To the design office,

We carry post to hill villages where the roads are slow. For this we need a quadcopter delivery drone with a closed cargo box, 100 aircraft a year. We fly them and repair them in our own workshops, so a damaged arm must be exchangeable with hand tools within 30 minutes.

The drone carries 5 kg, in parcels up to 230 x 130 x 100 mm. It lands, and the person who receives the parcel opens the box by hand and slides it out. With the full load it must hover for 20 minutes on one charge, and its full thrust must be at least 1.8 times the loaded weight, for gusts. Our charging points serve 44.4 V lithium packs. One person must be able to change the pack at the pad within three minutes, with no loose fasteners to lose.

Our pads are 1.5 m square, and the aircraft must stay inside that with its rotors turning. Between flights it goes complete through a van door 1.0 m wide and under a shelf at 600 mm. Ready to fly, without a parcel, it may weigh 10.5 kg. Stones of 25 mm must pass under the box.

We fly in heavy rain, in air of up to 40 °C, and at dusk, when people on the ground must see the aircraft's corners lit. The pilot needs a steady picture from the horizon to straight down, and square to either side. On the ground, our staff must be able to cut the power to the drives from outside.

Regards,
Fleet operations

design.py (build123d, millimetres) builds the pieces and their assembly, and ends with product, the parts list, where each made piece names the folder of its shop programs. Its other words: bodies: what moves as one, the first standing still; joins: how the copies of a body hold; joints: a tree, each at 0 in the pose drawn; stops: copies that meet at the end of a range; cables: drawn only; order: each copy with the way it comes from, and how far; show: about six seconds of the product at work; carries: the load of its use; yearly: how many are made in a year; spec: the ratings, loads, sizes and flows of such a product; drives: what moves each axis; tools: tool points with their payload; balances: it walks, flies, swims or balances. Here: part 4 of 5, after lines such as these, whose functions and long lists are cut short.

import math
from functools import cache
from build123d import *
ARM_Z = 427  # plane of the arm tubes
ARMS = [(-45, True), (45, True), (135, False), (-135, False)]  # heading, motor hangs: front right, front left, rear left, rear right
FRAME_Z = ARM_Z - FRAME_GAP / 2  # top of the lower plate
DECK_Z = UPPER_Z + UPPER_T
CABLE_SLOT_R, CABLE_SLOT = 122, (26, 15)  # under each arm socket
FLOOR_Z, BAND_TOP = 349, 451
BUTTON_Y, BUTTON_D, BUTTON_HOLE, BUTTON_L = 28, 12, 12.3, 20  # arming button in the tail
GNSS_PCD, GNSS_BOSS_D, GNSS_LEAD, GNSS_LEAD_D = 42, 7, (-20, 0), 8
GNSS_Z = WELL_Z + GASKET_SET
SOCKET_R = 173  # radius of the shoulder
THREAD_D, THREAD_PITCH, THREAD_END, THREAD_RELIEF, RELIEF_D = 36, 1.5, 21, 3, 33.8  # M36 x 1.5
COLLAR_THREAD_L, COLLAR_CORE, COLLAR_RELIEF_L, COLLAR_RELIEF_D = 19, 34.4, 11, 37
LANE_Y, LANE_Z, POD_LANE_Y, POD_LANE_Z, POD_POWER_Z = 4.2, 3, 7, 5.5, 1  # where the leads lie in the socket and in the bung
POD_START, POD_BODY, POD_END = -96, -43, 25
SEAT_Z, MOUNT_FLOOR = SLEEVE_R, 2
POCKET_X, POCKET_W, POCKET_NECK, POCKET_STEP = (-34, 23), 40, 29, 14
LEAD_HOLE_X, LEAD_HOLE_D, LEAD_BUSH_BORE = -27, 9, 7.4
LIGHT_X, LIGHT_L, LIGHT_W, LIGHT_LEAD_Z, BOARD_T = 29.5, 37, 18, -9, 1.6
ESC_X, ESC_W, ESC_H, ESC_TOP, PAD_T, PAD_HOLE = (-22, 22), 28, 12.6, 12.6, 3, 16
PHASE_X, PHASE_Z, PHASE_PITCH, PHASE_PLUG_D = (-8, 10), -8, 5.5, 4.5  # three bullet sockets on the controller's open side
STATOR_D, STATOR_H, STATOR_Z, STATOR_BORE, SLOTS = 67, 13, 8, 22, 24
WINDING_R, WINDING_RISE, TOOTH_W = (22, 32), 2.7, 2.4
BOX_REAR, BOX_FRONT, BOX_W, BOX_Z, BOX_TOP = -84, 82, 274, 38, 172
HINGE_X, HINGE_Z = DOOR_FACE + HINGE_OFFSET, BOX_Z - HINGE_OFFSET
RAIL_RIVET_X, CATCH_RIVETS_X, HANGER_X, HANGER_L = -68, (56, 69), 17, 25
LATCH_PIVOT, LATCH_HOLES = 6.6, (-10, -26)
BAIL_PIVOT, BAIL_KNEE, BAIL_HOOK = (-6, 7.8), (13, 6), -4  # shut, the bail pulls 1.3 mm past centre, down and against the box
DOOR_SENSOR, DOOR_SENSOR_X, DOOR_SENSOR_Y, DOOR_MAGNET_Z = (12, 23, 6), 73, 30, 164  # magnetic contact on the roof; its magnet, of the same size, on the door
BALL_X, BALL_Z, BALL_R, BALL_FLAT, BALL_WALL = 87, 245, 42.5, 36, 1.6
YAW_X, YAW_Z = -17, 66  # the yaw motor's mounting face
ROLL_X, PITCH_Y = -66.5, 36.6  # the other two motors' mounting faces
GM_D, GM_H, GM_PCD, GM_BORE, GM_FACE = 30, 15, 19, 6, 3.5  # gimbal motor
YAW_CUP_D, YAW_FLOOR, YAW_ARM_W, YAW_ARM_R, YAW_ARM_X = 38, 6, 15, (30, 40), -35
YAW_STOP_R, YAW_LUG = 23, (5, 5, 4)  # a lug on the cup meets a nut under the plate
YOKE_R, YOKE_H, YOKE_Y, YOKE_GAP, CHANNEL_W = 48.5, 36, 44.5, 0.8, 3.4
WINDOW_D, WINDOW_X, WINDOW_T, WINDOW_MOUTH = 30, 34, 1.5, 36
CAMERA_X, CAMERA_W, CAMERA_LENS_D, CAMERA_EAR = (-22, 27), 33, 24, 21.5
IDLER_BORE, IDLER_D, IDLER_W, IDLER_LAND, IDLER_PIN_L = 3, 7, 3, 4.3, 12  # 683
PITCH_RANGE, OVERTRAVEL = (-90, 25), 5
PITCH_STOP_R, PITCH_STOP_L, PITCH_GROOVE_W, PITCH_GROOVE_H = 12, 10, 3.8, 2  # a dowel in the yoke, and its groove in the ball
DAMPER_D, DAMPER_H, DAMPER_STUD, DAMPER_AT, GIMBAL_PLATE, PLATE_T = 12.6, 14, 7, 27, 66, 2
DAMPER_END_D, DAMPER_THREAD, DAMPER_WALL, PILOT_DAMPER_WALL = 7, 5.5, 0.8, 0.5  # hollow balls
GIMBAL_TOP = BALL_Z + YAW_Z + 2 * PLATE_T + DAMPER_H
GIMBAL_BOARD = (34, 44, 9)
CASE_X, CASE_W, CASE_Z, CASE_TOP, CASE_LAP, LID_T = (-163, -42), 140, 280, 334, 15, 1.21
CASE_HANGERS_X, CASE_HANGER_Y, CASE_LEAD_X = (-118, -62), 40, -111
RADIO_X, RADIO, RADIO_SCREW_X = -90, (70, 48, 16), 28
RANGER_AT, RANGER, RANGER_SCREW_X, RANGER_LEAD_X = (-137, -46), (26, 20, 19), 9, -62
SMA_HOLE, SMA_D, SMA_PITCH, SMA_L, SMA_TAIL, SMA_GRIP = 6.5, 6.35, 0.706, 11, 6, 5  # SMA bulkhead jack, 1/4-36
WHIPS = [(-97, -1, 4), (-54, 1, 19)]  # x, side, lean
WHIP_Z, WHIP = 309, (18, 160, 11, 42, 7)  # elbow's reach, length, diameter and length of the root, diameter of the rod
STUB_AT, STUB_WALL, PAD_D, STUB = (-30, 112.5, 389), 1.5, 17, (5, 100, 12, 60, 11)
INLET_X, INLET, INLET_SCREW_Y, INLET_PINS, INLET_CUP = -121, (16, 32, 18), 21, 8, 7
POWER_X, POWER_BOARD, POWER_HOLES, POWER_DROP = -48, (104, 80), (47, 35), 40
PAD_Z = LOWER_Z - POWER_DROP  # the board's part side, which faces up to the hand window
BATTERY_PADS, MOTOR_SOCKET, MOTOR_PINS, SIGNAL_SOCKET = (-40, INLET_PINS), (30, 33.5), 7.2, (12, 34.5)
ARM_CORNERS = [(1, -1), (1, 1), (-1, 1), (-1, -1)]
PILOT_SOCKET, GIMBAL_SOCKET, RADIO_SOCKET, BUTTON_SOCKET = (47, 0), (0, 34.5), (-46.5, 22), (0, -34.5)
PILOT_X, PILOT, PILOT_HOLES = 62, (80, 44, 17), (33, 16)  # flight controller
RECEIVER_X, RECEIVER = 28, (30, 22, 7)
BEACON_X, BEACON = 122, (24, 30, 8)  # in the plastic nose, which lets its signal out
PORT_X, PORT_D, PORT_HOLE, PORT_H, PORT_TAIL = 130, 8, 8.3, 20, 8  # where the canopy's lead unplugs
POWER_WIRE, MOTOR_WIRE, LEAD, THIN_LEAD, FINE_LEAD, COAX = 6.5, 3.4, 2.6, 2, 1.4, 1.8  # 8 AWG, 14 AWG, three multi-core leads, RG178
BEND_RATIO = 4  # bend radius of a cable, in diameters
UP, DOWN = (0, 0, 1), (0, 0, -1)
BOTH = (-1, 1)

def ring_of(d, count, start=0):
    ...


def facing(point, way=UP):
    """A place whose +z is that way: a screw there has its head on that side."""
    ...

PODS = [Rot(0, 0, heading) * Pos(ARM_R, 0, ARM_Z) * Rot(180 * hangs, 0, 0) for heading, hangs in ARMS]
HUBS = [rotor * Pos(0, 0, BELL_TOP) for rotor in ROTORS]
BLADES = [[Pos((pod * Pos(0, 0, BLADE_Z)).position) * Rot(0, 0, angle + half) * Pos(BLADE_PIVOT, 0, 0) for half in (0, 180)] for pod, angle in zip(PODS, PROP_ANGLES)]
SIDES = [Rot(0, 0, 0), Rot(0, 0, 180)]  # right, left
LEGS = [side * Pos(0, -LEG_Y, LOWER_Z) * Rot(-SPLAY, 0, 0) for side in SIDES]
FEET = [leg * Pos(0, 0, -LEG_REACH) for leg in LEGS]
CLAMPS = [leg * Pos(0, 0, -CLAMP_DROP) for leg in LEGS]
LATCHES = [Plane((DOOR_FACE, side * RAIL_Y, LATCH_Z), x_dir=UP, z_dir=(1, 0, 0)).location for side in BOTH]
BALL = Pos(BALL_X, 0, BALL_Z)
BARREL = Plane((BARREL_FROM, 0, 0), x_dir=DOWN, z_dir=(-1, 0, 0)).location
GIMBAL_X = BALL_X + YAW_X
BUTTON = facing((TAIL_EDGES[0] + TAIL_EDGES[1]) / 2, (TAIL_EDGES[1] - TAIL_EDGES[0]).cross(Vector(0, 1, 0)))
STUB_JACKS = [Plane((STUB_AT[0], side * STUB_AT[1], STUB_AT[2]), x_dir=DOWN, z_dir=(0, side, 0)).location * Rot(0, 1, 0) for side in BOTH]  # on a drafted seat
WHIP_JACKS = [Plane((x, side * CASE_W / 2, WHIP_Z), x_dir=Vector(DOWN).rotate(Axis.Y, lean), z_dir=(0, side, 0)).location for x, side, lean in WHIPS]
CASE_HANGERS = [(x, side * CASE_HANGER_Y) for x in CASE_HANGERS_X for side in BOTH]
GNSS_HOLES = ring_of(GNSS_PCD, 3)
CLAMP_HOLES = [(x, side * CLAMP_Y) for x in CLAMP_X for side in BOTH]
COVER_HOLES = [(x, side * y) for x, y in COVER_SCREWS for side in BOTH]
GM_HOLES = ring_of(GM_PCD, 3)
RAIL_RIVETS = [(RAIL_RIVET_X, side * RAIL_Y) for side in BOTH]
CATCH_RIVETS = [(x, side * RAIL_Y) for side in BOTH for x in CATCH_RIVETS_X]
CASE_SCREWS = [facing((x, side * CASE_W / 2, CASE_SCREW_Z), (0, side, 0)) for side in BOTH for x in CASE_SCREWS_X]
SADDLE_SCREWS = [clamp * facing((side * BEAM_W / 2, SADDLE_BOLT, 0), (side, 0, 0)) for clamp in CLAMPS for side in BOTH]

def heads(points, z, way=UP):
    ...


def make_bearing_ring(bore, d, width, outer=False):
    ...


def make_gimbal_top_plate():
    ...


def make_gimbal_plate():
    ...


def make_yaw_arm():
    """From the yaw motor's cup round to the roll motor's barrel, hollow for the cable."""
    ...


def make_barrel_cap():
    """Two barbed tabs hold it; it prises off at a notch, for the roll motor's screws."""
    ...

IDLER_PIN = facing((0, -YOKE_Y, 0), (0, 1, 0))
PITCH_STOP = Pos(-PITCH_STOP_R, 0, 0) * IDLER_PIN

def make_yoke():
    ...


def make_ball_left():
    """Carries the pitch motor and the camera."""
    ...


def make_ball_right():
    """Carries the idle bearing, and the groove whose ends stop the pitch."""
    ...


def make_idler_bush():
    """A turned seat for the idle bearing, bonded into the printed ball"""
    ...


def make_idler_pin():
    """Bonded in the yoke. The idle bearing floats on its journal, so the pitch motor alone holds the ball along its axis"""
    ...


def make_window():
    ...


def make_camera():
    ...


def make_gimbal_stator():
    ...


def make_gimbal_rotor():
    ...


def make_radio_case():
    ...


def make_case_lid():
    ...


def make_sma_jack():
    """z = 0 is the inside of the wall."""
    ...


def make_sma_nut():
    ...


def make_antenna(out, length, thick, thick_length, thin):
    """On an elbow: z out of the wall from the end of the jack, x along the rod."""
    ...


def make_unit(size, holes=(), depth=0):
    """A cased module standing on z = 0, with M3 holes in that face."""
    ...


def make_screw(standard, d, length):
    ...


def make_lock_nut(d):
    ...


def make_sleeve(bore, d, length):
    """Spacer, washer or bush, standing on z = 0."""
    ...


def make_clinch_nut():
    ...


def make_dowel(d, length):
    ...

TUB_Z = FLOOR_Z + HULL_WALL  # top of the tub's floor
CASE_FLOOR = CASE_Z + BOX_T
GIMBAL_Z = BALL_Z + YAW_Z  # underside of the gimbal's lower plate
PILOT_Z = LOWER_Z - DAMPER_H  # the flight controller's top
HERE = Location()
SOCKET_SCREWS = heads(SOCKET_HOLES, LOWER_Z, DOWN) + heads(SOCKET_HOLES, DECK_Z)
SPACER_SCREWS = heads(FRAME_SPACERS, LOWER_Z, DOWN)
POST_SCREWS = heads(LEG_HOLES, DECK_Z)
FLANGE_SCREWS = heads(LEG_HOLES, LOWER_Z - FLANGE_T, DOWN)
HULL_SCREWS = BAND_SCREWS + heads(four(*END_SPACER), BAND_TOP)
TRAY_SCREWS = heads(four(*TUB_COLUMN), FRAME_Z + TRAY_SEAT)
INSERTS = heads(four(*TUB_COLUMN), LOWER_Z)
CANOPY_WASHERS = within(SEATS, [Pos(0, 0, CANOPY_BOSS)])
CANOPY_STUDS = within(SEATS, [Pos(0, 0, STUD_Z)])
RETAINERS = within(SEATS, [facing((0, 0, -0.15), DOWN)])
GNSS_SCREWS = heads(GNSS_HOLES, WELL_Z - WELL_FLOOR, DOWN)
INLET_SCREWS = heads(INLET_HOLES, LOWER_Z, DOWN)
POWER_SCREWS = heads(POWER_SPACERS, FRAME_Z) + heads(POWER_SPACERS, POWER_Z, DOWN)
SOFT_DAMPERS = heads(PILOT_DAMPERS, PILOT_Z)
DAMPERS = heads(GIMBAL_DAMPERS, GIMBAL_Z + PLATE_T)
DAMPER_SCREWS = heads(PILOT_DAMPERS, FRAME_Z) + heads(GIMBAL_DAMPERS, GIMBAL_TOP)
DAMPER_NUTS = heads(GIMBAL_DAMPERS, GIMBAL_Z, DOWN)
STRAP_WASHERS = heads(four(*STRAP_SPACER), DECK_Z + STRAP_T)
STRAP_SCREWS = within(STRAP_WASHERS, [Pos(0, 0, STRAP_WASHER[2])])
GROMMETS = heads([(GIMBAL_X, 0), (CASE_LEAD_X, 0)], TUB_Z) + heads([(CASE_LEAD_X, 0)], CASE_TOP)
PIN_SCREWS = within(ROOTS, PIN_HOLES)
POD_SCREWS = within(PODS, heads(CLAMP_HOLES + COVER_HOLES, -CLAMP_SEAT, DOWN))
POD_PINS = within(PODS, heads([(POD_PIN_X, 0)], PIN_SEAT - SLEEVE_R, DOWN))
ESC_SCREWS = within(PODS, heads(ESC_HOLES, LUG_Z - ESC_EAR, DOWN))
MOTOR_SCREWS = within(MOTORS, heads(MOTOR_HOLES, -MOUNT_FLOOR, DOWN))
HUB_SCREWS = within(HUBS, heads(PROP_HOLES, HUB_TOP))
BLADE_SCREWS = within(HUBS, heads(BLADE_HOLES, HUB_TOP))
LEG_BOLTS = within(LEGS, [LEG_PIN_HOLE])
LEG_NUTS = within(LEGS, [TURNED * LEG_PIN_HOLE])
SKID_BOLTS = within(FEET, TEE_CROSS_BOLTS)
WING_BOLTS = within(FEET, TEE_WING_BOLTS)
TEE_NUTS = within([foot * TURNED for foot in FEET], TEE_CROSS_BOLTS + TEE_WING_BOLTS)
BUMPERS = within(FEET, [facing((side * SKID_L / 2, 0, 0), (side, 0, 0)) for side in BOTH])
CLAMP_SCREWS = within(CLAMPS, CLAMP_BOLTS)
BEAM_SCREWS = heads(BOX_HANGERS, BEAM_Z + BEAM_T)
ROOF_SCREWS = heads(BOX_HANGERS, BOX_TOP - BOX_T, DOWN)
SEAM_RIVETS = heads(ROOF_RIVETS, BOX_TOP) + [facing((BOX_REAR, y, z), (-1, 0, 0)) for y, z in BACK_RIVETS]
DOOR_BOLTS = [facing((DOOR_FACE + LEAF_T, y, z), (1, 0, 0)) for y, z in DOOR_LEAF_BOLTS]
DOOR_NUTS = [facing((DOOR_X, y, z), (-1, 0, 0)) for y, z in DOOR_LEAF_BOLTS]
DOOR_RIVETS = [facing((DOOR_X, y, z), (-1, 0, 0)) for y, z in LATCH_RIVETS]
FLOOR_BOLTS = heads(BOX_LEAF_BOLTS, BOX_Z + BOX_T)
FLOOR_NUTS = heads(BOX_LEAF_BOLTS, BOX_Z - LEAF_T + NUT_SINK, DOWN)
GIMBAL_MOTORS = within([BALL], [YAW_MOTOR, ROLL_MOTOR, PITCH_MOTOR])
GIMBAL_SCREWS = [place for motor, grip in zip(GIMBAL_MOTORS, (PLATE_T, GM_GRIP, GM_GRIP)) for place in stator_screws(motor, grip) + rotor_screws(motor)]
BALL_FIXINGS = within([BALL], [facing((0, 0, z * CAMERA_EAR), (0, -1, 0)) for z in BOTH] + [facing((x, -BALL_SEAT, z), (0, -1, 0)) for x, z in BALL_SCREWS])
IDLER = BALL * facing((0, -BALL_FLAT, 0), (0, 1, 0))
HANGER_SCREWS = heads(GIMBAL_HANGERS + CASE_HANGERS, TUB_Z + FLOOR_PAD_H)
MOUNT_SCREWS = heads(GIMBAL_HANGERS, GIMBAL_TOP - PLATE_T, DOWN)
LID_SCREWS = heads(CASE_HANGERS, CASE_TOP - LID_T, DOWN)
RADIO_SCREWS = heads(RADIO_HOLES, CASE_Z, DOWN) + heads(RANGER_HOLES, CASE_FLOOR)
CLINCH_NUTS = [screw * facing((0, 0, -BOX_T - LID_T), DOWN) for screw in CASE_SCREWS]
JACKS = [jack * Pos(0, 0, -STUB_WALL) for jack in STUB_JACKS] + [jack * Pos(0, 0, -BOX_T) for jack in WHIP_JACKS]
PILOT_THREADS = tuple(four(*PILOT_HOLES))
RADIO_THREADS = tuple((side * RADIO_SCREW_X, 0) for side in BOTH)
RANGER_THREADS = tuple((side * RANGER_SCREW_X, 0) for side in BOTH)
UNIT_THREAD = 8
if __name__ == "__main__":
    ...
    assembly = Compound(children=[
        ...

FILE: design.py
        *[place * make_screw("ISO7380", 3, 8) for place in HANGER_SCREWS],  # Hanger screw
        *[place * make_screw("ISO7380", 3, 8) for place in MOUNT_SCREWS],  # Mount screw
        Pos(GIMBAL_X, 0, GIMBAL_TOP) * make_gimbal_top_plate(),  # Gimbal top plate-1
        Pos(GIMBAL_X, 0, GIMBAL_TOP) * make_unit(GIMBAL_BOARD),  # Gimbal controller-1
        Pos(GIMBAL_X, 0, GIMBAL_Z) * make_gimbal_plate(),  # Gimbal plate-1
        facing((GIMBAL_X + YAW_STOP_R, 0, GIMBAL_Z + PLATE_T)) * make_screw("ISO7380", 3, 8),  # Yaw stop screw-1
        facing((GIMBAL_X + YAW_STOP_R, 0, GIMBAL_Z), DOWN) * make_lock_nut(3),  # Yaw stop nut-1
        *[place * make_gimbal_stator() for place in GIMBAL_MOTORS],  # Gimbal stator
        *[place * make_gimbal_rotor() for place in GIMBAL_MOTORS],  # Gimbal rotor
        *[place * make_screw("ISO4762", 2, 6) for place in GIMBAL_SCREWS],  # Gimbal screw
        BALL * make_yaw_arm(),  # Yaw arm-1
        BALL * BARREL * make_barrel_cap(),  # Barrel cap-1
        BALL * make_yoke(),  # Yoke-1
        BALL * IDLER_PIN * make_idler_pin(),  # Idler pin-1
        BALL * PITCH_STOP * make_dowel(IDLER_BORE, PITCH_STOP_L),  # Pitch stop pin-1
        IDLER * make_idler_bush(),  # Idler bush-1
        IDLER * make_bearing_ring(IDLER_BORE, IDLER_LAND, IDLER_W),  # Idler inner ring-1
        IDLER * make_bearing_ring(IDLER_LAND, IDLER_D, IDLER_W, True),  # Idler outer ring-1
        BALL * make_ball_left(),  # Ball left half-1
        BALL * make_ball_right(),  # Ball right half-1
        BALL * make_camera(),  # Camera-1
        BALL * facing((WINDOW_X, 0, 0), (1, 0, 0)) * make_window(),  # Window-1
        *[place * make_screw("TAPPING", 2.2, 9.5) for place in BALL_FIXINGS],  # Ball screw
        # radio case and antennas
        *[place * make_sleeve(3, 6, FLOOR_Z - CASE_TOP) for place in heads(CASE_HANGERS, CASE_TOP)],  # Case spacer
        HERE * make_case_lid(),  # Case lid-1
        *[place * make_screw("ISO7380", 3, 6) for place in LID_SCREWS],  # Lid screw
        *[place * make_clinch_nut() for place in CLINCH_NUTS],  # Clinch nut
        HERE * make_radio_case(),  # Radio case-1
        *[place * make_screw("ISO7380", 3, 6) for place in CASE_SCREWS],  # Case screw
        Pos(RADIO_X, 0, CASE_FLOOR) * make_unit(RADIO, RADIO_THREADS, UNIT_THREAD),  # Radio-1
        Pos(*RANGER_AT, CASE_Z) * Rot(180, 0, 0) * make_unit(RANGER, RANGER_THREADS, UNIT_THREAD),  # Range sensor-1
        *[place * make_screw("ISO7380", 3, 6) for place in RADIO_SCREWS],  # Radio screw
        *[place * make_sma_jack() for place in JACKS],  # Antenna jack
        *[place * make_sma_nut() for place in STUB_JACKS + WHIP_JACKS],  # Jack nut
        *[jack * Pos(0, 0, SMA_L) * make_antenna(*STUB) for jack in JACKS[:2]],  # Control antenna
        *[jack * Pos(0, 0, SMA_L) * make_antenna(*WHIP) for jack in JACKS[2:]],  # Whip antenna
    ])


# ================================================================ product
BLACK_PLASTIC, BLACK_METAL, CARBON, WHITE_POWDER = "#26282b plastic", "#1f2023 anodised", "#232528 plastic", "#e6e7ee paint"
FRONT, REAR, LEFT, RIGHT = (1, 0, 0), (-1, 0, 0), (0, 1, 0), (0, -1, 0)
ARM_NAMES = ("front right", "front left", "rear left", "rear right")
SIDE_NAMES = ("right", "left")


def xyz(vector):
    return [round(v, 4) + 0 for v in vector]


def point(place, *local):
    return xyz((place * Pos(*local)).position)


def way(place, local=UP):
    return xyz((place * Pos(*local)).position - place.position)


def copies(name, first=1, last=0):
    return [f"{name}-{n}" for n in range(first, max(first, last) + 1)]


def share(name, k, each=1):
    """The copies that belong to the k-th arm, leg or latch."""
    return copies(name, k * each + 1, (k + 1) * each)


def blade_of(k, half):
    return f"{('Anticlockwise', 'Clockwise')[k % 2]} blade-{k // 2 * 2 + half + 1}"


def made(folder, material, finish, *threads):
    return {"folder": folder, "material": material, "finish": finish, **({"threads": list(threads)} if threads else {})}


def bought(name, material, finish, grams, *threads):
    return {"bought": name, "material": material, "finish": finish, "grams": grams, **({"threads": list(threads)} if threads else {})}


def thread(male, d, pitch, start, end):
    return {"male": male, "d": d, "pitch": pitch, "from": list(start), "to": list(end)}


def tapped(points, d, pitch, z0, z1):
    return [thread(False, d, pitch, (x, y, z0), (x, y, z1)) for x, y in points]


def spacer(length, grams):
    return bought(f"aluminium round spacer M3 x {length}, threaded, outside 6", "aluminium", "plain aluminium", grams, *tapped([(0, 0)], 3, 0.5, 0, length))


def damper(rate, grams):
    return bought(f"hollow ball damper 12.6 x 14, silicone, {rate} N/mm, M3 stud and M3 tapped end", "silicone", "black rubber", grams,
                  thread(True, 3, 0.5, (0, 0, 0), (0, 0, -DAMPER_STUD)), *tapped([(0, 0)], 3, 0.5, DAMPER_H, DAMPER_H - DAMPER_THREAD))


def rivet(length):
    return {**bought(f"dome-head closed-end blind rivet, aluminium, 3 across and {length} long", "aluminium AlMg3.5", "aluminium", 0.3), "set": True}


STATOR = "outrunner stator 67 x 13, 24 slots, 150 rpm/V, 44.4 V 1200 W"
BLADE = "folding propeller blade 25 inch, carbon-epoxy on a foam core, 6 mm bush, from a balanced pair"
GIMBAL_MOTOR = "brushless gimbal motor 30 x 15, 12 V 0.05 N m, 0.1 at peak, hollow shaft, with magnetic encoder"
LATCH = "toggle latch 66 x 20 with wire bail, stainless"
DOOR_CONTACT = "magnetic door contact 23 x 12 x 6 with its magnet, sealed, closes within 25 mm, 0.5 m lead with plug"
# Bolts have lock nuts; machine screws in tapped holes and inserts have a nylon locking patch, which is not drawn
STANDARD = {
    "ISO7380 M3x6": ("Damper screw", "Lid screw", "Case screw", "Radio screw"),
    "ISO7380 M3x8": ("Spacer screw", "Board screw", "Inlet screw", "Antenna screw", "Beam screw", "Hanger screw", "Mount screw", "Floor bolt", "Yaw stop screw"),
    "ISO7380 M3x10": ("Hull screw", "Tray screw", "Roof screw", "Door bolt", "Strap screw"), "ISO7380 M3x18": ("Hub screw",),
    "ISO7380 M4x8": ("Socket screw", "Motor screw", "Saddle screw", "Post screw"), "ISO7380 M4x12": ("Pin screw",), "ISO7380 M4x6": ("Blade screw",),
    "ISO4762 M2x6": ("Gimbal screw",), "ISO4762 M2.5x8": ("Controller screw",), "ISO4762 M3x10": ("Clamp screw",), "ISO4762 M3x12": ("Pod screw",), "ISO4762 M3x18": ("Wing bolt",),
    "ISO4762 M3x35": ("Skid bolt",), "ISO4762 M4x16": ("Flange screw",), "ISO4762 M4x35": ("Leg bolt",), "TAPPING 2.9x9.5": ("Pod pin screw",), "TAPPING 2.2x9.5": ("Ball screw",),
    "ISO10511 M3": ("Damper nut", "Tee nut", "Door nut", "Floor nut", "Yaw stop nut"), "ISO10511 M4": ("Leg nut",), "INSERT M3x6": ("Insert",), "CLINCH M3": ("Clinch nut",),
    "ISO2338 3x40": ("Hinge pin",), "ISO2338 3x10": ("Pitch stop pin",), "ISO7089 M3": ("Strap washer",),
    "BEARING 698": ("Motor bearing outer ring", "Motor bearing inner ring"), "BEARING 683": ("Idler outer ring", "Idler inner ring")}
BRIGHT_SCREWS = ("Hull screw", "Pin screw", "Skid bolt", "Wing bolt", "Clamp screw", "Saddle screw", "Beam screw", "Roof screw", "Door bolt", "Floor bolt", "Leg bolt")

PIECES = {
    "Lower plate": made("lower_plate", "aluminium 7075-T6", BLACK_METAL),
    "Upper plate": made("upper_plate", "aluminium 7075-T6", BLACK_METAL),
    "Frame spacer": made("frame_spacer", "aluminium 6061-T6", "aluminium"),
    "Leg post": made("leg_post", "aluminium 6061-T6", "aluminium"),
    "Hull tub": made("hull_tub", "ASA", BLACK_PLASTIC),
    "Nose panel": made("nose_panel", "PA12", BLACK_PLASTIC),
    "Tail panel": made("tail_panel", "PA12", BLACK_PLASTIC),
    "Side panel": made("side_panel", "PA12", BLACK_PLASTIC),
    "Canopy": made("canopy", "ASA", "#f1f1f0 plastic"),
    "Canopy seal": made("canopy_seal", "foam", "black foam"),
    "Antenna gasket": made("antenna_gasket", "foam", "black foam"),
    "Battery tray": made("battery_tray", "PA12", BLACK_PLASTIC),
    "Power board": made("power_board", "FR4", "green"),
    "Arm socket": made("arm_socket", "aluminium 6061-T6", BLACK_METAL, thread(True, THREAD_D, THREAD_PITCH, (THREAD_RELIEF, 0, 0), (THREAD_END, 0, 0))),
    "Arm collar": made("arm_collar", "aluminium 6061-T6", BLACK_METAL, thread(False, THREAD_D, THREAD_PITCH, (0, 0, 0), (COLLAR_THREAD_L, 0, 0))),
    "Root plug": made("root_plug", "PA12", BLACK_PLASTIC),
    "Tube plug": made("tube_plug", "PA12", BLACK_PLASTIC),
    "Bung": made("bung", "foam", "black foam"),
    "Motor mount": made("motor_mount", "aluminium 6061-T6", BLACK_METAL),
    "Pod cap": made("pod_cap", "aluminium 6061-T6", BLACK_METAL),
    "Front pod cover": made("front_pod_cover", "PA12", BLACK_PLASTIC),
    "Pod cover": made("pod_cover", "PA12", BLACK_PLASTIC),
    "Lens": made("lens", "resin", "#35e89a plastic"),
    "Light board": made("light_board", "FR4", "green"),
    "Thermal pad": made("thermal_pad", "silicone", "grey silicone"),
    "Motor base": made("motor_base", "aluminium 6061-T6", BLACK_METAL),
    "Motor bell": made("motor_bell", "aluminium 7075-T6", BLACK_METAL),
    "Motor shaft": made("motor_shaft", "stainless steel 420", "stainless steel"),
    "Propeller hub": made("propeller_hub", "aluminium 7075-T6", BLACK_METAL),
    "Hub plate": made("hub_plate", "aluminium 7075-T6", BLACK_METAL),
    "Blade pin": made("blade_pin", "stainless steel 420", "stainless steel"),
    "Leg socket": made("leg_socket", "aluminium 6061-T6", BLACK_METAL),
    "Tee half": made("tee_half", "PA12", BLACK_PLASTIC),
    "Bumper": made("bumper", "foam", "#1d1e21 plastic"),
    "Beam saddle": made("beam_saddle", "aluminium 6061-T6", "aluminium"),
    "Clamp cap": made("clamp_cap", "aluminium 6061-T6", "aluminium"),

    "Box beam": made("box_beam", "aluminium 5052-H32", "aluminium"),
    "Box body": made("box_body", "aluminium 5052-H32", WHITE_POWDER),
    "Box roof": made("box_roof", "aluminium 5052-H32", WHITE_POWDER),
    "Floor grate": made("floor_grate", "PA12", BLACK_PLASTIC),
    "Box rail": made("box_rail", "aluminium 7075-T6", "aluminium"),
    "Catch": made("catch", "stainless steel 304", "stainless steel"),
    "Door": made("door", "PA12", "#e6e7ee plastic"),
    "Door seal": made("door_seal", "foam", "black foam"),  # soft semi-closed-cell EPDM sealing sponge, 0.004 MPa at a third squeezed
    "Door leaf": made("door_leaf", "PA12", BLACK_PLASTIC),
    "Box leaf": made("box_leaf", "PA12", BLACK_PLASTIC),
    "Gimbal top plate": made("gimbal_top_plate", "phenolic laminate", CARBON),
    "Gimbal plate": made("gimbal_plate", "phenolic laminate", CARBON),
    "Yaw arm": made("yaw_arm", "PA12", BLACK_PLASTIC),
    "Barrel cap": made("barrel_cap", "PA12", BLACK_PLASTIC),
    "Yoke": made("yoke", "PA12", BLACK_PLASTIC),
    "Ball left half": made("ball_left_half", "PA12", BLACK_PLASTIC),
    "Ball right half": made("ball_right_half", "PA12", BLACK_PLASTIC),
    "Idler bush": made("idler_bush", "aluminium 6061-T6", "aluminium"),
    "Idler pin": made("idler_pin", "stainless steel 303", "stainless steel"),
    "Radio case": made("radio_case", "aluminium 5052-H32", BLACK_METAL),
    "Case lid": made("case_lid", "aluminium 5052-H32", BLACK_METAL),
    "Arm tube": bought("carbon fibre tube 30 x 28, cut to 312 and drilled", "carbon fibre", CARBON, 43),
    "Leg tube": bought("carbon fibre tube 25 x 23, cut to 396 and drilled", "carbon fibre", CARBON, 45),
    "Skid tube": bought("carbon fibre tube 20 x 18, cut to 350 and drilled", "carbon fibre", CARBON, 32),
    "Anticlockwise blade": bought(f"{BLADE}, anticlockwise", "carbon fibre", "#74757c plastic", 30),
    "Clockwise blade": bought(f"{BLADE}, clockwise", "carbon fibre", "#74757c plastic", 30),
    "Stator core": bought(STATOR, "electrical steel", "steel", 125),
    "Stator winding": bought(STATOR, "copper", "copper", 55),
    "Magnet ring": bought("outrunner magnet ring 74 x 16, 28 poles, N45SH on a steel back", "steel", "blackened steel", 65),
    "Circlip": {**bought("shaft circlip DIN 471 8 x 0.8, groove 7.6 x 0.9", "spring steel", "blackened spring steel", 0.235), "flexible": True},
    "Preload washer": {**bought("wave washer 8.1 x 11.5, 1.1 high when free, 20 N at 0.5", "stainless spring steel 301", "stainless steel", 0.08), "flexible": True},
    "Thrust shim": bought("bearing shim 8.1 x 11.5 x 0.5, hard stainless", "stainless spring steel 301", "stainless steel", 0.21),
    "Blade spring": {**bought("wave washer 6.4 x 12, 1.1 high when free, 40 N at 0.5", "stainless spring steel 301", "stainless steel", 0.15), "flexible": True},
    "Canopy stud": bought("push-turn panel stud 4 x 15, slotted head", "stainless steel 303", "stainless steel", 1.7),
    "Stud receptacle": {**bought("spring-leaf receptacle 7 x 8 for a 4 mm push-turn stud", "stainless spring steel 301", "stainless steel", 0.4), "flexible": True},
    "Stud retainer": {**bought("retaining washer 3.4 x 5.6 x 0.5 for a 4 mm stud, nylon", "PA6", "white plastic", 0.01), "flexible": True},
    "Sealing washer": bought("sealing washer 4.1 x 6.8 x 0.5, nylon", "PA6", "white plastic", 0.01),
    "Friction washer": bought("friction washer 6.2 x 20 x 0.5, PTFE", "PTFE", "black plastic", 0.3),
    "Speed controller": bought("brushless speed controller 44.4 V 60 A, potted, with three 3.5 mm bullet sockets", "aluminium", "black plastic", 38),
    "Battery": bought("lithium-ion pack 12S 44.4 V 19 Ah, in a hard case, with protection, fuse and thermistor", "lithium-ion cells", "#33363b plastic", 4040),
    "Battery inlet": bought("anti-spark blind-mate battery socket, 2 floating poles, 60 V 150 A", "PA66", "black plastic", 22, *tapped([(0, side * INLET_SCREW_Y) for side in BOTH], 3, 0.5, 0, 6)),
    "Flight controller": bought("flight controller 5 V 2.5 W, two inertial sensors and barometer", "ABS", "#3a3d42 plastic", 40, *tapped(PILOT_THREADS, 3, 0.5, 0, UNIT_THREAD)),
    "Receiver": bought("control receiver 2.4 GHz, 5 V 0.5 W", "ABS", "black plastic", 6),
    "Positioning antenna": bought("two-band RTK GNSS receiver with antenna and compass, 5 V 0.7 W", "ASA", "#dcdde0 plastic", 36, *tapped(GNSS_HOLES, 3, 0.5, 0, 7)),
    "Radio": bought("data and video radio 12 V 5 W", "aluminium", "aluminium", 60, *tapped(RADIO_THREADS, 3, 0.5, 0, UNIT_THREAD)),
    "Beacon": bought("remote identification beacon 5 V 0.2 W", "ABS", "black plastic", 6),
    "Range sensor": bought("laser range sensor 12 m, 5 V 0.5 W", "PC", "black plastic", 11, *tapped(RANGER_THREADS, 3, 0.5, 0, UNIT_THREAD)),
    "Arming button": bought("latching push button 12 mm, break contact, 24 V 1 A, IP67", "brass", "black plastic", 7, thread(True, BUTTON_D, 0.75, (0, 0, 0), (0, 0, -12))),
    "Button nut": bought("panel nut M12 x 0.75", "brass", "nickel", 1.4, *tapped([(0, 0)], BUTTON_D, 0.75, 0, -3)),
    "Lead socket": bought("push-pull panel socket M8, 8 poles, keyed, with its plug", "PA66", "black plastic", 3.5, thread(True, PORT_D, 0.5, (0, 0, 0), (0, 0, -PORT_TAIL))),
    "Lead nut": bought("panel nut M8 x 0.5", "brass", "nickel", 0.6, *tapped([(0, 0)], PORT_D, 0.5, 0, -2)),
    "Antenna jack": bought("SMA bulkhead jack", "brass", "brass", 3, thread(True, SMA_D, SMA_PITCH, (0, 0, 0), (0, 0, SMA_L))),
    "Jack nut": bought("SMA panel nut 1/4-36", "brass", "brass", 0.4, *tapped([(0, 0)], SMA_D, SMA_PITCH, 0, 2)),
    "Control antenna": bought("dipole antenna 2.4 GHz, SMA elbow, 100 long", "TPE", "black plastic", 9, *tapped([(0, 0)], SMA_D, SMA_PITCH, -SMA_GRIP, 0)),
    "Whip antenna": bought("whip antenna 1.4 GHz, SMA elbow, 160 long", "TPE", "black plastic", 11, *tapped([(0, 0)], SMA_D, SMA_PITCH, -SMA_GRIP, 0)),
    "Gimbal stator": bought(GIMBAL_MOTOR, "aluminium", BLACK_METAL, 16, *tapped(GM_HOLES, 2, 0.4, 0, GM_FACE + 1)),
    "Gimbal rotor": bought(GIMBAL_MOTOR, "aluminium", BLACK_METAL, 14, *tapped(GM_HOLES, 2, 0.4, GM_H, GM_H - GM_FACE - 0.3)),
    "Gimbal controller": bought("three-axis gimbal controller 12 V 1.5 A", "ABS", "black plastic", 14),
    "Camera": bought("zoom camera module with inertial sensor, 12 V 2 W", "aluminium", "black plastic", 65),
    "Window": bought("coated glass window 30 x 1.5", "glass", "clear", 2.7),
    "Damper": damper(0.9, 1.5),  # the gimbal's 0.28 kg swings at 18 Hz, a third of the rotors' 58 Hz in hover
    "Controller damper": damper(0.3, 1.3),  # the flight controller's 40 g at 28 Hz
    "Grommet": {**bought("rubber grommet for a 12 mm hole, 12 x 8, 1.5 mm panel", "rubber", "black rubber", 0.91), "flexible": True},
    "Lead bush": bought("rubber cable bush 7.4 x 8.9 x 2", "rubber", "black rubber", 0.05),
    "Latch base": bought(LATCH, "stainless steel 304", "stainless steel", 4),
    "Latch lever": bought(LATCH, "stainless steel 304", "stainless steel", 7),
    "Latch grip": bought(LATCH, "PVC", "black plastic", 0.4),
    "Latch bail": bought(LATCH, "stainless spring steel 301", "stainless steel", 2),
    "Door contact": bought(DOOR_CONTACT, "ABS", "black plastic", 3),
    "Door magnet": bought(DOOR_CONTACT, "ABS", "black plastic", 4),
    "Battery strap": bought("webbing strap 20 x 245 with side-release buckle and two eyelets, 500 N", "fabric", "black fabric", 10),
    "Board spacer": spacer(POWER_DROP, 2.4),
    "Case spacer": spacer(FLOOR_Z - CASE_TOP, 0.9),
    "Gimbal spacer": spacer(FLOOR_Z - GIMBAL_TOP, 1.2),
    "Box spacer": spacer(HANGER_L, 1.5),
    "Seam rivet": rivet(5),
    "Rail rivet": rivet(8),
    "Latch rivet": rivet(6),
    "Catch rivet": rivet(8),
    **{name: {"bought": size, **({"finish": "stainless steel"} if name in BRIGHT_SCREWS else {})} for size, names in STANDARD.items() for name in names}}

# ---------------------------------------------------------------- what moves
FOLD, DOOR_SWING, LEVER_SWING = 99, 98, 130
BODIES, JOINTS, STOPS, DRIVES = {"frame": ["Lower plate-1"]}, [], [], []


def hinge(name, on, at, axis, members, **more):
    BODIES[name] = members
    JOINTS.append({"name": name, "type": "hinge", "on": on, "moves": name, "at": at, "axis": list(axis), **more})


for k, arm in enumerate(ARM_NAMES):
    rotor = f"{arm} rotor"
    turning = (("Motor bell", 1), ("Magnet ring", 1), ("Motor shaft", 1), ("Preload washer", 1), ("Thrust shim", 1), ("Circlip", 1), ("Motor bearing inner ring", 2), ("Propeller hub", 1), ("Hub plate", 1), ("Hub screw", 4), ("Blade pin", 2), ("Blade screw", 2), ("Blade spring", 2), ("Friction washer", 4))
    # four screws on a circle carry the propeller's torque, so neither sense undoes them
    hinge(rotor, "frame", point(HUBS[k]), (UP, DOWN)[k % 2], [copy for name, each in turning for copy in share(name, k, each)])
    DRIVES.append({"joint": rotor, "by": share("Stator core", k) + share("Magnet ring", k), "rated": 1.2, "peak": 2.1, "speed": 5000 * 6, "brake": False})
    for half in (0, 1):
        fold = f"{arm} blade {half + 1}"
        hinge(fold, rotor, point(BLADES[k][half]), UP, [blade_of(k, half)], range=[-FOLD, FOLD], holds_by=[f"Friction washer-{4 * k + 2 * half + 2}", blade_of(k, half)])
        STOPS += [{"joint": fold, "at": side * FOLD, "between": [blade_of(k, half), f"Propeller hub-{k + 1}"]} for side in BOTH]

hinge("camera yaw", "frame", point(GIMBAL_MOTORS[0]), UP, ["Yaw arm-1", "Barrel cap-1", "Gimbal rotor-1", "Gimbal stator-2", *copies("Gimbal screw", 4, 9)], range=[-150, 150])
hinge("camera roll", "camera yaw", point(BALL), FRONT, ["Yoke-1", "Idler pin-1", "Pitch stop pin-1", "Idler inner ring-1", "Gimbal rotor-2", "Gimbal stator-3", *copies("Gimbal screw", 10, 15)], range=[-40, 40])
hinge("camera pitch", "camera roll", point(BALL), RIGHT, [
    "Ball left half-1", "Ball right half-1", "Camera-1", "Window-1", "Idler bush-1", "Idler outer ring-1", "Gimbal rotor-3", *copies("Gimbal screw", 16, 18), *copies("Ball screw", 1, 5)], range=list(PITCH_RANGE))
for k, axis in enumerate(("camera yaw", "camera roll", "camera pitch")):
    DRIVES.append({"joint": axis, "by": share("Gimbal stator", k) + share("Gimbal rotor", k), "rated": 0.05, "peak": 0.1, "speed": 90, "brake": False})


def latches(lever, bail):
    return {f"{side} {part}": angle for side in SIDE_NAMES for part, angle in (("latch", lever), ("bail", bail))}


UNHOOKED, UNLATCHED = latches(LEVER_SWING, LEVER_SWING + 25), latches(20, 53)
hinge("door", "frame", [HINGE_X, 0, HINGE_Z], LEFT, [
    "Door-1", "Door seal-1", "Door magnet-1", *copies("Door leaf", 1, 2), *copies("Door bolt", 1, 6), *copies("Door nut", 1, 6), *copies("Latch base", 1, 2), *copies("Latch rivet", 1, 4)],
    range=[0, DOOR_SWING], after=UNLATCHED, holds_by=["Latch bail-1", "Catch-1"])
STOPS.append({"joint": "door", "at": 0, "between": ["Door seal-1", "Box body-1"]})  # open, its latches lie on the ground
for k, side in enumerate(SIDE_NAMES):
    hinge(f"{side} latch", "door", point(LATCHES[k], 0, 0, LATCH_PIVOT), RIGHT, share("Latch lever", k) + share("Latch grip", k), range=[0, LEVER_SWING],
          after={f"{side} bail": UNHOOKED[f"{side} bail"]}, holds_by=share("Latch bail", k) + share("Catch", k))
    hinge(f"{side} bail", f"{side} latch", point(LATCHES[k], BAIL_PIVOT[0], 0, BAIL_PIVOT[1]), LEFT, share("Latch bail", k), slack=True)


def pairs(first, second, how):
    """Joins each of the first copies to its share of the second."""
    return [[copy, second[n * len(second) // len(first)], how] for n, copy in enumerate(first)]


COVERS = copies("Front pod cover", 1, 2) + copies("Pod cover", 1, 2)
PANELS = ["Tail panel-1", "Nose panel-1", *copies("Side panel", 1, 2)]
JOINS = [
    *pairs(copies("Insert", 1, 4), ["Hull tub-1"], "press"),  # knurled, and melted in
    *pairs(copies("Stud receptacle", 1, 4), PANELS[:2], "glue"),
    *pairs(copies("Stud retainer", 1, 4), copies("Canopy stud", 1, 4), "snap"),
    *pairs(copies("Canopy stud", 1, 4), copies("Stud receptacle", 1, 4), "snap"),
    *pairs(copies("Clinch nut", 1, 4), ["Case lid-1"], "press"),
    *pairs([*copies("Grommet", 1, 3), "Barrel cap-1"], ["Hull tub-1", "Hull tub-1", "Case lid-1", "Yaw arm-1"], "snap"),
    *pairs(PANELS, ["Canopy seal-1"], "glue"),
    *pairs(["Door seal-1", "Antenna gasket-1", "Window-1"], ["Door-1", "Canopy-1", "Ball left half-1"], "glue"),
    *pairs(["Receiver-1", "Beacon-1", "Gimbal controller-1"], ["Hull tub-1", "Hull tub-1", "Gimbal top plate-1"], "glue"),  # on double-sided tape, which peels off
    ["Box roof-1", "Box body-1", "glue"],  # sealant in the riveted laps and the bends' corners
    ["Floor grate-1", "Box body-1", "glue"],
    *pairs(["Door contact-1", "Door magnet-1"], ["Box roof-1", "Door-1"], "glue"),
    *pairs(copies("Root plug", 1, 4), copies("Arm tube", 1, 4), "glue"),
    *pairs(copies("Tube plug", 1, 4), copies("Arm tube", 1, 4), "glue"),
    *pairs(copies("Bung", 1, 4), copies("Tube plug", 1, 4), "press"),
    *pairs(copies("Pod cap", 1, 4), copies("Arm tube", 1, 4), "clamp"),
    *pairs(copies("Motor mount", 1, 4), copies("Arm tube", 1, 4), "clamp"),
    *pairs(copies("Lead bush", 1, 5), [*copies("Motor mount", 1, 4), "Radio case-1"], "glue"),
    *pairs(copies("Lens", 1, 4), COVERS, "glue"),
    *pairs(copies("Stator core", 1, 4), copies("Motor base", 1, 4), "glue"),
    *pairs(copies("Magnet ring", 1, 4), copies("Motor bell", 1, 4), "glue"),
    *pairs(copies("Motor shaft", 1, 4), copies("Motor bell", 1, 4), "press"),
    *pairs(copies("Motor bearing outer ring", 1, 8), copies("Motor base", 1, 4), "press"),  # the only tight rings: the shaft slides through the inner ones, which the wave washer preloads
    *pairs(copies("Blade pin", 1, 8), copies("Propeller hub", 1, 4), "press"),
    *pairs(["Tee half-1", "Tee half-3"], copies("Leg tube", 1, 2), "clamp"),
    *pairs(copies("Clamp cap", 1, 2), copies("Leg tube", 1, 2), "clamp"),
    *pairs(copies("Bumper", 1, 4), copies("Skid tube", 1, 2), "press"),
    *pairs(copies("Beam saddle", 1, 2), copies("Leg tube", 1, 2), "clamp"),
    *pairs(copies("Latch grip", 1, 2), copies("Latch lever", 1, 2), "press"),
    *pairs(copies("Hinge pin", 1, 2), copies("Box leaf", 1, 2), "glue"),
    *pairs(["Idler pin-1", "Pitch stop pin-1", "Idler bush-1", "Idler outer ring-1"], ["Yoke-1", "Yoke-1", "Ball right half-1", "Idler bush-1"], "glue")]  # the idler pin is bonded from outside, once it stands in its bearing


# ---------------------------------------------------------------- order of assembly
def put(names, side=UP, travel=60):
    return {"put": [names] if isinstance(names, str) else names, "from": list(side), "travel": travel}


def group(name, first, *steps):
    return {"group": name, "steps": [{"put": [first] if isinstance(first, str) else first}, *steps]}


def fit(name, places, first=1, last=0, travel=25):
    """Screws, nuts and rivets come along their own axes; those that point the same way in one step."""
    sides = {}
    for n in range(first, (last or len(places)) + 1):
        sides.setdefault(tuple(way(places[n - 1])), []).append(f"{name}-{n}")
    return [put(names, side, travel) for side, names in sides.items()]


def fit_share(name, places, k, each, travel=25):
    return fit(name, places, k * each + 1, (k + 1) * each, travel)


def arm_steps(k):
    arm, up, down, out, inward = ARM_NAMES[k], way(PODS[k]), way(PODS[k], DOWN), way(PODS[k], FRONT), way(PODS[k], REAR)
    outer, inner = share("Motor bearing outer ring", k, 2), share("Motor bearing inner ring", k, 2)
    at_bell, at_clip = ("Thrust shim", "Preload washer") if ARMS[k][1] else ("Preload washer", "Thrust shim")
    screws = k * len(CLAMP_HOLES + COVER_HOLES)
    cap_screws, cover_screws = (screws + 1, screws + len(CLAMP_HOLES)), (screws + len(CLAMP_HOLES) + 1, screws + len(CLAMP_HOLES + COVER_HOLES))
    return [
        group(f"{arm} bell", share("Motor bell", k), put(share("Motor shaft", k), up, 35), put(share("Magnet ring", k), down, 30), put(share(at_bell, k), down, 30)),  # balanced before it goes on
        group(f"{arm} motor", share("Motor base", k), put([outer[0], inner[0]], down, 15), put([outer[1], inner[1]], up, 15),
              put(share("Stator core", k) + share("Stator winding", k), up, 25), put(f"@{arm} bell", up, 35), put(share(at_clip, k), down, 10), put(share("Circlip", k), down, 10)),
        group(f"{arm} tube", share("Arm tube", k), put(share("Root plug", k), inward, 75), put(share("Tube plug", k), out, 60), put(share("Bung", k), out, 15)),
        group(f"{arm} cover", COVERS[k], put(share("Light board", k), up, 45), put(share("Lens", k), out, 15)),
        # the phase leads pass the controller's end, and are plugged on its open side before the cover goes on
        group(f"{arm} arm", share("Motor mount", k), put(share("Lead bush", k), up, 15), put(f"@{arm} motor", up, 30), *fit_share("Motor screw", MOTOR_SCREWS, k, 4),
              put(share("Thermal pad", k), down, 25), put(share("Speed controller", k), down, 25), *fit_share("Controller screw", ESC_SCREWS, k, 2),
              put(f"@{arm} tube", down, 30), put(share("Pod cap", k), down, 30), *fit("Pod screw", POD_SCREWS, *cap_screws), *fit_share("Pod pin screw", POD_PINS, k, 1),
              put(f"@{arm} cover", down, 50), *fit("Pod screw", POD_SCREWS, *cover_screws, 35)),
        put(share("Arm collar", k), out, 50), put(f"@{arm} arm", out, 85), *fit_share("Pin screw", PIN_SCREWS, k, 2, 15)]


def skid_steps(k):
    halves, outside, inside = share("Tee half", k, 2), way(FEET[k], RIGHT), way(FEET[k], LEFT)
    return [
        put(halves[0], outside, 30), put(share("Skid tube", k), inside, 30), put(halves[1], inside, 30),
        *fit_share("Skid bolt", SKID_BOLTS, k, 2, 40), *fit_share("Wing bolt", WING_BOLTS, k, 2), *fit_share("Tee nut", TEE_NUTS, k, 4)]


def propeller_steps(k):
    arm, up, washers = ARM_NAMES[k], way(PODS[k]), share("Friction washer", k, 4)
    return [
        group(f"{arm} propeller", share("Propeller hub", k), put(share("Blade pin", k, 2), way(PODS[k], DOWN), 20), put(washers[::2], up, 15), put([blade_of(k, 0), blade_of(k, 1)], up, 25), put(washers[1::2], up, 15),
              put(share("Blade spring", k, 2), up, 15), put(share("Hub plate", k), up, 15), *fit_share("Blade screw", BLADE_SCREWS, k, 2)),
        put(f"@{arm} propeller", up, 30), *fit_share("Hub screw", HUB_SCREWS, k, 4)]


def antenna_steps(name, first):
    """Two jacks come from inside, their nuts and antennas from outside."""
    steps = []
    for k in (0, 1):
        jack = JACKS[first + k]
        steps += [put(f"Antenna jack-{first + k + 1}", way(jack, DOWN), 20), put(f"Jack nut-{first + k + 1}", way(jack), 15), put(f"{name}-{k + 1}", way(jack), 15)]
    return steps


def gimbal_motor(k):
    return share("Gimbal stator", k) + share("Gimbal rotor", k)


def latch_of(k):
    return share("Latch base", k) + share("Latch lever", k) + share("Latch grip", k) + share("Latch bail", k)


ORDER = [
    # the frame and what hangs under it
    {"put": ["Lower plate-1"]}, put(copies("Arm socket", 1, 4)), *fit("Socket screw", SOCKET_SCREWS, 1, 16),
    put(copies("Frame spacer", 1, 8)), *fit("Spacer screw", SPACER_SCREWS), put("Battery inlet-1"), *fit("Inlet screw", INLET_SCREWS),
    group("power board", "Power board-1", put(copies("Board spacer", 1, 4), UP, 20), *fit("Board screw", POWER_SCREWS, 5, 8)), put("@power board", DOWN, 40), *fit("Board screw", POWER_SCREWS, 1, 4),
    group("flight controller", "Flight controller-1", *fit("Controller damper", SOFT_DAMPERS)), put("@flight controller", DOWN, 40), *fit("Damper screw", DAMPER_SCREWS, 1, 4),
    put(copies("Leg post", 1, 4)), put(copies("Leg socket", 1, 2), DOWN), *fit("Flange screw", FLANGE_SCREWS),
    group("upper plate", "Upper plate-1", put("Lead socket-1", UP, 20), put("Lead nut-1", DOWN, 15)), put("@upper plate"), *fit("Socket screw", SOCKET_SCREWS, 17, 32), *fit("Post screw", POST_SCREWS),
    *[put(share("Leg tube", k), way(leg, DOWN)) for k, leg in enumerate(LEGS)], *fit("Leg bolt", LEG_BOLTS, travel=40), *fit("Leg nut", LEG_NUTS, travel=15),
    # hull
    group("tub", "Hull tub-1", *fit("Insert", INSERTS), put(copies("Grommet", 1, 2), DOWN, 25), put(["Receiver-1", "Beacon-1"], UP, 70), *antenna_steps("Control antenna", 0),
          put("Arming button-1", way(BUTTON), 30), put("Button nut-1", way(BUTTON, DOWN), 25), *fit("Hanger screw", HANGER_SCREWS, travel=70), put(copies("Gimbal spacer", 1, 4) + copies("Case spacer", 1, 4), DOWN, 20)),
    put("@tub", DOWN, 420), put("Battery tray-1"), *fit("Tray screw", TRAY_SCREWS, travel=60),
    *[group(end, PANELS[k], put(share("Stud receptacle", k, 2), DOWN, 25)) for k, end in enumerate(("tail", "nose"))], put("@tail", UP, 80), put("@nose", UP, 80), put(PANELS[2:], UP, 80),
    *fit("Hull screw", HULL_SCREWS), put("Canopy seal-1", UP, 20),
    # the leads of arms, radio case and gimbal are plugged from above, through the empty battery bay and the hand window; they come off the same way
    *[step for k in range(4) for step in arm_steps(k)],
    # radio case
    group("case lid", "Case lid-1", *fit("Clinch nut", CLINCH_NUTS), *fit("Grommet", GROMMETS, 3, 3)), put("@case lid", DOWN, 30), *fit("Lid screw", LID_SCREWS),
    group("radio case", "Radio case-1", put("Range sensor-1", DOWN, 20), *fit("Radio screw", RADIO_SCREWS, 3, 4, 70), *antenna_steps("Whip antenna", 2),
          put(["Radio-1", "Lead bush-5"], UP, 70), *fit("Radio screw", RADIO_SCREWS, 1, 2)),
    put("@radio case", DOWN, 40), *fit("Case screw", CASE_SCREWS, travel=12),
    # gimbal, from the camera outward
    group("idle half", "Ball right half-1", put("Idler bush-1", RIGHT, 15), put(["Idler outer ring-1", "Idler inner ring-1"], RIGHT, 15)),
    group("ball", "Ball left half-1", put(gimbal_motor(2), LEFT, 25), *fit("Gimbal screw", GIMBAL_SCREWS, 16, 18), put(["Camera-1", "Window-1"], RIGHT, 30),
          *fit("Ball screw", BALL_FIXINGS, 1, 2), put("@idle half", RIGHT, 30), *fit("Ball screw", BALL_FIXINGS, 3, 5, 45)),
    group("yoke", "Yoke-1", put(gimbal_motor(1), REAR, 20), *fit("Gimbal screw", GIMBAL_SCREWS, 10, 12), put("@ball", FRONT, 70), *fit("Gimbal screw", GIMBAL_SCREWS, 13, 15), put(["Idler pin-1", "Pitch stop pin-1"], RIGHT, 20)),
    group("gimbal", "Yaw arm-1", put(gimbal_motor(0), UP, 20), *fit("Gimbal screw", GIMBAL_SCREWS, 4, 6), put("@yoke", FRONT, 80), *fit("Gimbal screw", GIMBAL_SCREWS, 7, 9),
          put("Barrel cap-1", REAR, 15), put("Gimbal plate-1", UP, 20), put("Yaw stop screw-1", UP, 15), put("Yaw stop nut-1", DOWN, 10),
          *fit("Gimbal screw", GIMBAL_SCREWS, 1, 3), *fit("Damper", DAMPERS), *fit("Damper nut", DAMPER_NUTS, travel=10),
          put("Gimbal top plate-1", UP, 20), *fit("Damper screw", DAMPER_SCREWS, 5, 8), put("Gimbal controller-1", UP, 20)),
    put("@gimbal", DOWN, 40), *fit("Mount screw", MOUNT_SCREWS, travel=12),
    *skid_steps(0), *skid_steps(1), *fit("Bumper", BUMPERS, travel=50),
    # parcel box
    group("door", "Door-1", put("Door seal-1", REAR, 15), put("Door magnet-1", FRONT, 15), put(latch_of(0), FRONT, 20), put(latch_of(1), FRONT, 20), *fit("Latch rivet", DOOR_RIVETS),
          put(copies("Door leaf", 1, 2), FRONT, 20), *fit("Door bolt", DOOR_BOLTS), *fit("Door nut", DOOR_NUTS)),
    group("box", "Box body-1", put(copies("Box leaf", 1, 2), DOWN, 20), *fit("Floor bolt", FLOOR_BOLTS), *fit("Floor nut", FLOOR_NUTS), put("Floor grate-1", UP, 145), put("Box roof-1", UP, 145), *fit("Seam rivet", SEAM_RIVETS),
          put("Door contact-1", UP, 15), put(copies("Box rail", 1, 2), UP, 15), *fit("Rail rivet", heads(RAIL_RIVETS, 0)), *fit("Roof screw", ROOF_SCREWS), put(copies("Box spacer", 1, 4), UP, 20),
          put("@door", FRONT, 30), put("Hinge pin-1", RIGHT, 50), put("Hinge pin-2", LEFT, 50), put(copies("Catch", 1, 2), FRONT, 55), *fit("Catch rivet", heads(CATCH_RIVETS, 0)),
          put("Box beam-1", UP, 40), *fit("Beam screw", BEAM_SCREWS), *[put(share("Beam saddle", k), way(side, RIGHT), 40) for k, side in enumerate(SIDES)], *fit("Saddle screw", SADDLE_SCREWS)),
    put("@box", DOWN, 230), *[put(share("Clamp cap", k), way(clamp, RIGHT), 25) for k, clamp in enumerate(CLAMPS)], *fit("Clamp screw", CLAMP_SCREWS),
    # battery, canopy, and last the propellers
    put("Battery-1", UP, 90),
    put(copies("Battery strap", 1, 2), UP, 50), *fit("Strap washer", STRAP_WASHERS), *fit("Strap screw", STRAP_SCREWS),
    group("canopy", "Canopy-1", put("Antenna gasket-1", UP, 30), put("Positioning antenna-1", UP, 30), *fit("Antenna screw", GNSS_SCREWS, travel=70),
          *fit("Sealing washer", CANOPY_WASHERS, travel=45), *fit("Canopy stud", CANOPY_STUDS, travel=45), *fit("Stud retainer", RETAINERS, travel=30)),
    put("@canopy", UP, 60),
    *[step for k in range(4) for step in propeller_steps(k)]]


# ---------------------------------------------------------------- cables
def cable(d, colour, *corners, body="frame"):
    """A lead along straight runs with round bends. A name among the corners is the body that carries what follows."""
    stations = []
    for corner in corners:
        if isinstance(corner, str):
            body = corner
        else:
            stations.append((body, Vector(corner)))
    ways = [(b - a).normalized() for (_, a), (_, b) in zip(stations, stations[1:])]
    points = [(*stations[0], ways[0])]
    for (carrier, corner), before, after in zip(stations[1:], ways, ways[1:]):
        back = BEND_RATIO * d * math.tan(math.radians(before.get_angle(after)) / 2)
        points += [(carrier, corner - before * back, before), (carrier, corner + after * back, after)]
    points.append((*stations[-1], ways[-1]))
    apart = [here for here, last in zip(points, [None] + points) if not last or (here[1] - last[1]).length > 0.3]
    return {"d": d, "finish": f"{colour} rubber", "through": [[carrier, xyz(at), xyz(along)] for carrier, at, along in apart]}


LOOM_Z, FLOOR_LOOM_Z, PILOT_PORT_Z = 401, 360, PILOT_Z - PILOT[2] / 2  # leads lie under the lower plate, or over the tub's ribs


def on_board(x, y, z=PAD_Z):
    return (POWER_X + x, y, z)


def arm_cables(k):
    """Power pair and throttle lead to the speed controller, its three phases, and the lead of the light, which passes beside them."""
    heading, hangs = ARMS[k]
    arm, pod, (sx, sy), upright = Rot(0, 0, heading), PODS[k], ARM_CORNERS[k], -1 if hangs else 1
    throttle, light = [(sx * (SIGNAL_SOCKET[0] + side * 1.2), sy * SIGNAL_SOCKET[1]) for side in BOTH]

    def to_bung(pin, low, y, z, lane, shift=0):
        """From a socket round the board's spacer, up through the plate's slot, and along the tube."""
        aside = [on_board(pin[0] + 4, sy * (60 + sy * y), low)] if sx > 0 else []
        rise, height = CABLE_SLOT_R - 10 + shift, ARM_Z + upright * z
        return [on_board(*pin), on_board(*pin, low), *aside, point(arm, 92, y, low), point(arm, rise, y, low), point(arm, rise + 0.6 * (height - low), y, height),
                point(arm, SOCKET_R, y, height), point(pod, POD_START - 20, *lane)]

    def to_controller(d, colour, pin, low, y, lane):
        return cable(d, colour, *to_bung(pin, low, y, LANE_Z, lane), point(pod, ESC_X[0], *lane))

    power = [(colour, (sx * MOTOR_SOCKET[0] + side * MOTOR_PINS / 2, sy * MOTOR_SOCKET[1]), -side * sy) for side, colour in zip(BOTH, ("red", "black"))]
    beside, winding = -1.5 * PHASE_PITCH - 3, SEAT_Z + STATOR_Z - WINDING_RISE + 0.5
    return [
        *[to_controller(MOTOR_WIRE, colour, pin, LOOM_Z, side * LANE_Y, (upright * side * POD_LANE_Y, POD_POWER_Z)) for colour, pin, side in power],
        to_controller(THIN_LEAD, "grey", throttle, LOOM_Z - 4, 0, (POD_LANE_Y, POD_LANE_Z)),
        *[cable(MOTOR_WIRE, "black", point(pod, LEAD_HOLE_X - x, y, winding), point(pod, LEAD_HOLE_X - x, y, PHASE_Z), point(pod, PHASE_X[0] + 1, n * PHASE_PITCH, PHASE_Z))
          for n, (x, y) in zip((0, 1, -1), ring_of(3.9, 3))],
        cable(THIN_LEAD, "grey", *to_bung(light, LOOM_Z - 7, 0, -LANE_Z, (-POD_LANE_Y, -POD_LANE_Z), 1), point(pod, POCKET_X[0], -POD_LANE_Y, -POD_LANE_Z),
              point(pod, ESC_X[0], beside, -POD_LANE_Z), point(pod, PHASE_X[1] + 2, beside, -POD_LANE_Z), point(pod, LIGHT_X - 6, 0, LIGHT_LEAD_Z), point(pod, LIGHT_X, 0, LIGHT_LEAD_Z))]


def ball_point(x, y, z):
    return (BALL_X + x, y, BALL_Z + z)

def gimbal_cables():
    """Three pairs of leads, power and signals, down the hollow shafts: to the yaw motor, to the roll motor, and to pitch motor and camera."""
    channel, back = YAW_Z - GM_H - YAW_FLOOR + 4.5, YAW_ARM_X - sum(YAW_ARM_R) / 2 - 1
    knee, groove, shoulder = YAW_ARM_R[0] - 10, YOKE_R - 3.6, YOKE_Y - 3.4

    def pair(*corners):
        shifts = [Vector(side, 0, -side) * (FINE_LEAD + 0.1) / 2 for side in BOTH]
        return [cable(FINE_LEAD, colour, *[at if isinstance(at, str) else shift + at for at in corners]) for colour, shift in zip(("red", "black"), shifts)]

    def to_barrel(y):
        return [(GIMBAL_X, y, GIMBAL_TOP), ball_point(YAW_X, y, YAW_Z), "camera yaw", ball_point(YAW_X, y, channel), ball_point(YAW_ARM_X - 14, y, channel), ball_point(back, y, channel - knee)]

    round_yoke = [ball_point(-groove * math.cos(a := math.radians(angle)), groove * math.sin(a), 0) for angle in (16, 30, 44, 56)]
    through_roll = [ball_point(back - 1, -1, 0), ball_point(ROLL_X + 3, -1, 0), "camera roll", ball_point(-groove - 1, -1, 0), *round_yoke, ball_point(-17, shoulder, 0), ball_point(0, shoulder, 0)]
    return [
        *[cable(FINE_LEAD, colour, *[(GIMBAL_X, side * 4.2, z) for z in (GIMBAL_TOP, GIMBAL_Z)]) for side, colour in zip(BOTH, ("red", "black"))],
        *pair(*to_barrel(1), ball_point(back - 2, 1, 4.2), ball_point(ROLL_X, 1, 4.2)),
        *pair(*to_barrel(-1), *through_roll, ball_point(0, PITCH_Y - 3, 0), "camera pitch", ball_point(0, CAMERA_W / 2, 0))]


PILOT_REAR, PILOT_FRONT, RADIO_TOP, GIMBAL_PORT = PILOT_X - PILOT[0] / 2, PILOT_X + PILOT[0] / 2, CASE_FLOOR + RADIO[2], GIMBAL_TOP + GIMBAL_BOARD[2]
RECEIVER_TOP, CASE_PORT, OVER_BOARD = TUB_Z + RECEIVER[2], CASE_FLOOR + 12, PAD_Z + 24
SERVICE_LOOP = [(*GNSS_LEAD, 504), (72, 0, 504), (72, 40, 501), (100, 40, 497), (100, -30, 497), (PORT_X, -30, 484), (PORT_X, 0, 484)]  # slack to lift the canopy and unplug it
CABLES = [
    *[cable(POWER_WIRE, colour, (INLET_X, side * INLET_PINS, FRAME_Z - INLET_CUP), (INLET_X, side * INLET_PINS, PAD_Z + 15), on_board(BATTERY_PADS[0], side * INLET_PINS))
      for side, colour in zip(BOTH, ("black", "red"))],
    *[lead for k in range(4) for lead in arm_cables(k)],
    cable(3, "grey", on_board(*PILOT_SOCKET), on_board(*PILOT_SOCKET, PILOT_PORT_Z + 4), (PILOT_REAR, 0, PILOT_PORT_Z + 4)),
    cable(LEAD, "black", (*GNSS_LEAD, GNSS_Z), *SERVICE_LOOP, (PORT_X, 0, DECK_Z + PORT_H)),
    cable(LEAD, "black", (PORT_X, 0, DECK_Z - PORT_TAIL), (PORT_X, 0, PILOT_PORT_Z), (PILOT_FRONT, 0, PILOT_PORT_Z)),
    cable(THIN_LEAD, "grey", (BEACON_X, -8, TUB_Z + BEACON[2]), (BEACON_X, -8, PILOT_PORT_Z), (PILOT_FRONT, -8, PILOT_PORT_Z)),
    cable(THIN_LEAD, "grey", (RECEIVER_X + 8, 7, RECEIVER_TOP), (RECEIVER_X + 8, 7, PILOT_Z - PILOT[2])),
    # from the door contact under the beam, up behind the gimbal, and in by the gimbal's grommet
    cable(THIN_LEAD, "black", (DOOR_SENSOR_X - DOOR_SENSOR[0] / 2, DOOR_SENSOR_Y, BOX_TOP + 2), (-33, DOOR_SENSOR_Y, BOX_TOP + 2), (-33, DOOR_SENSOR_Y, 341), (GIMBAL_X + 2.8, DOOR_SENSOR_Y, 341),
          (GIMBAL_X + 2.8, 0, 341), (GIMBAL_X + 2.8, 0, PILOT_Z - PILOT[2])),
    *[cable(COAX, "black", (RECEIVER_X - 8, side * 8, RECEIVER_TOP), (RECEIVER_X - 8, side * 8, 368), (RECEIVER_X - 8, side * 62, 368), (STUB_AT[0], side * 62, 376), (STUB_AT[0], side * 85, STUB_AT[2]),
            point(jack, 0, 0, -SMA_TAIL)) for side, jack in zip(BOTH, JACKS)],
    cable(THIN_LEAD, "red", point(BUTTON, 0, 0, -BUTTON_L), point(BUTTON, 0, 0, -BUTTON_L - 7), (-132, -20, OVER_BOARD), on_board(BUTTON_SOCKET[0], -20, OVER_BOARD),
          on_board(*BUTTON_SOCKET, OVER_BOARD), on_board(*BUTTON_SOCKET)),
    cable(LEAD, "grey", on_board(*RADIO_SOCKET), on_board(*RADIO_SOCKET, OVER_BOARD), (CASE_LEAD_X + 1.6, 0, OVER_BOARD), (CASE_LEAD_X + 1.6, 0, RADIO_TOP)),
    cable(LEAD, "grey", on_board(*GIMBAL_SOCKET), on_board(*GIMBAL_SOCKET, OVER_BOARD), on_board(40, 22, OVER_BOARD), (18, 22, FLOOR_LOOM_Z + 3), (GIMBAL_X - 24, 22, FLOOR_LOOM_Z + 3),
          (GIMBAL_X, 1.6, FLOOR_LOOM_Z + 3), (GIMBAL_X, 1.6, GIMBAL_PORT)),
    cable(THIN_LEAD, "black", (GIMBAL_X, -1.6, GIMBAL_PORT), (GIMBAL_X, -1.6, FLOOR_LOOM_Z), (CASE_LEAD_X - 1, -1.6, FLOOR_LOOM_Z), (CASE_LEAD_X - 1, -1.6, RADIO_TOP)),
    *[cable(COAX, "black", (x - 6 * (side > 0), side * 16, RADIO_TOP), (x - 6 * (side > 0), side * 16, WHIP_Z), (x, side * 45, WHIP_Z), point(jack, 0, 0, -SMA_TAIL)) for (x, side, _), jack in zip(WHIPS, JACKS[2:])],
    cable(THIN_LEAD, "black", (RANGER_AT[0] + RANGER[0] / 2, RANGER_AT[1], CASE_Z - 4), (-106, RANGER_AT[1], CASE_Z - 4), (-88, RANGER_AT[1], CASE_Z - 22), (RANGER_LEAD_X, RANGER_AT[1], CASE_Z - 22),
          (RANGER_LEAD_X, RANGER_AT[1], CASE_PORT), (RANGER_LEAD_X, -RADIO[1] / 2, CASE_PORT)),
    *gimbal_cables()]
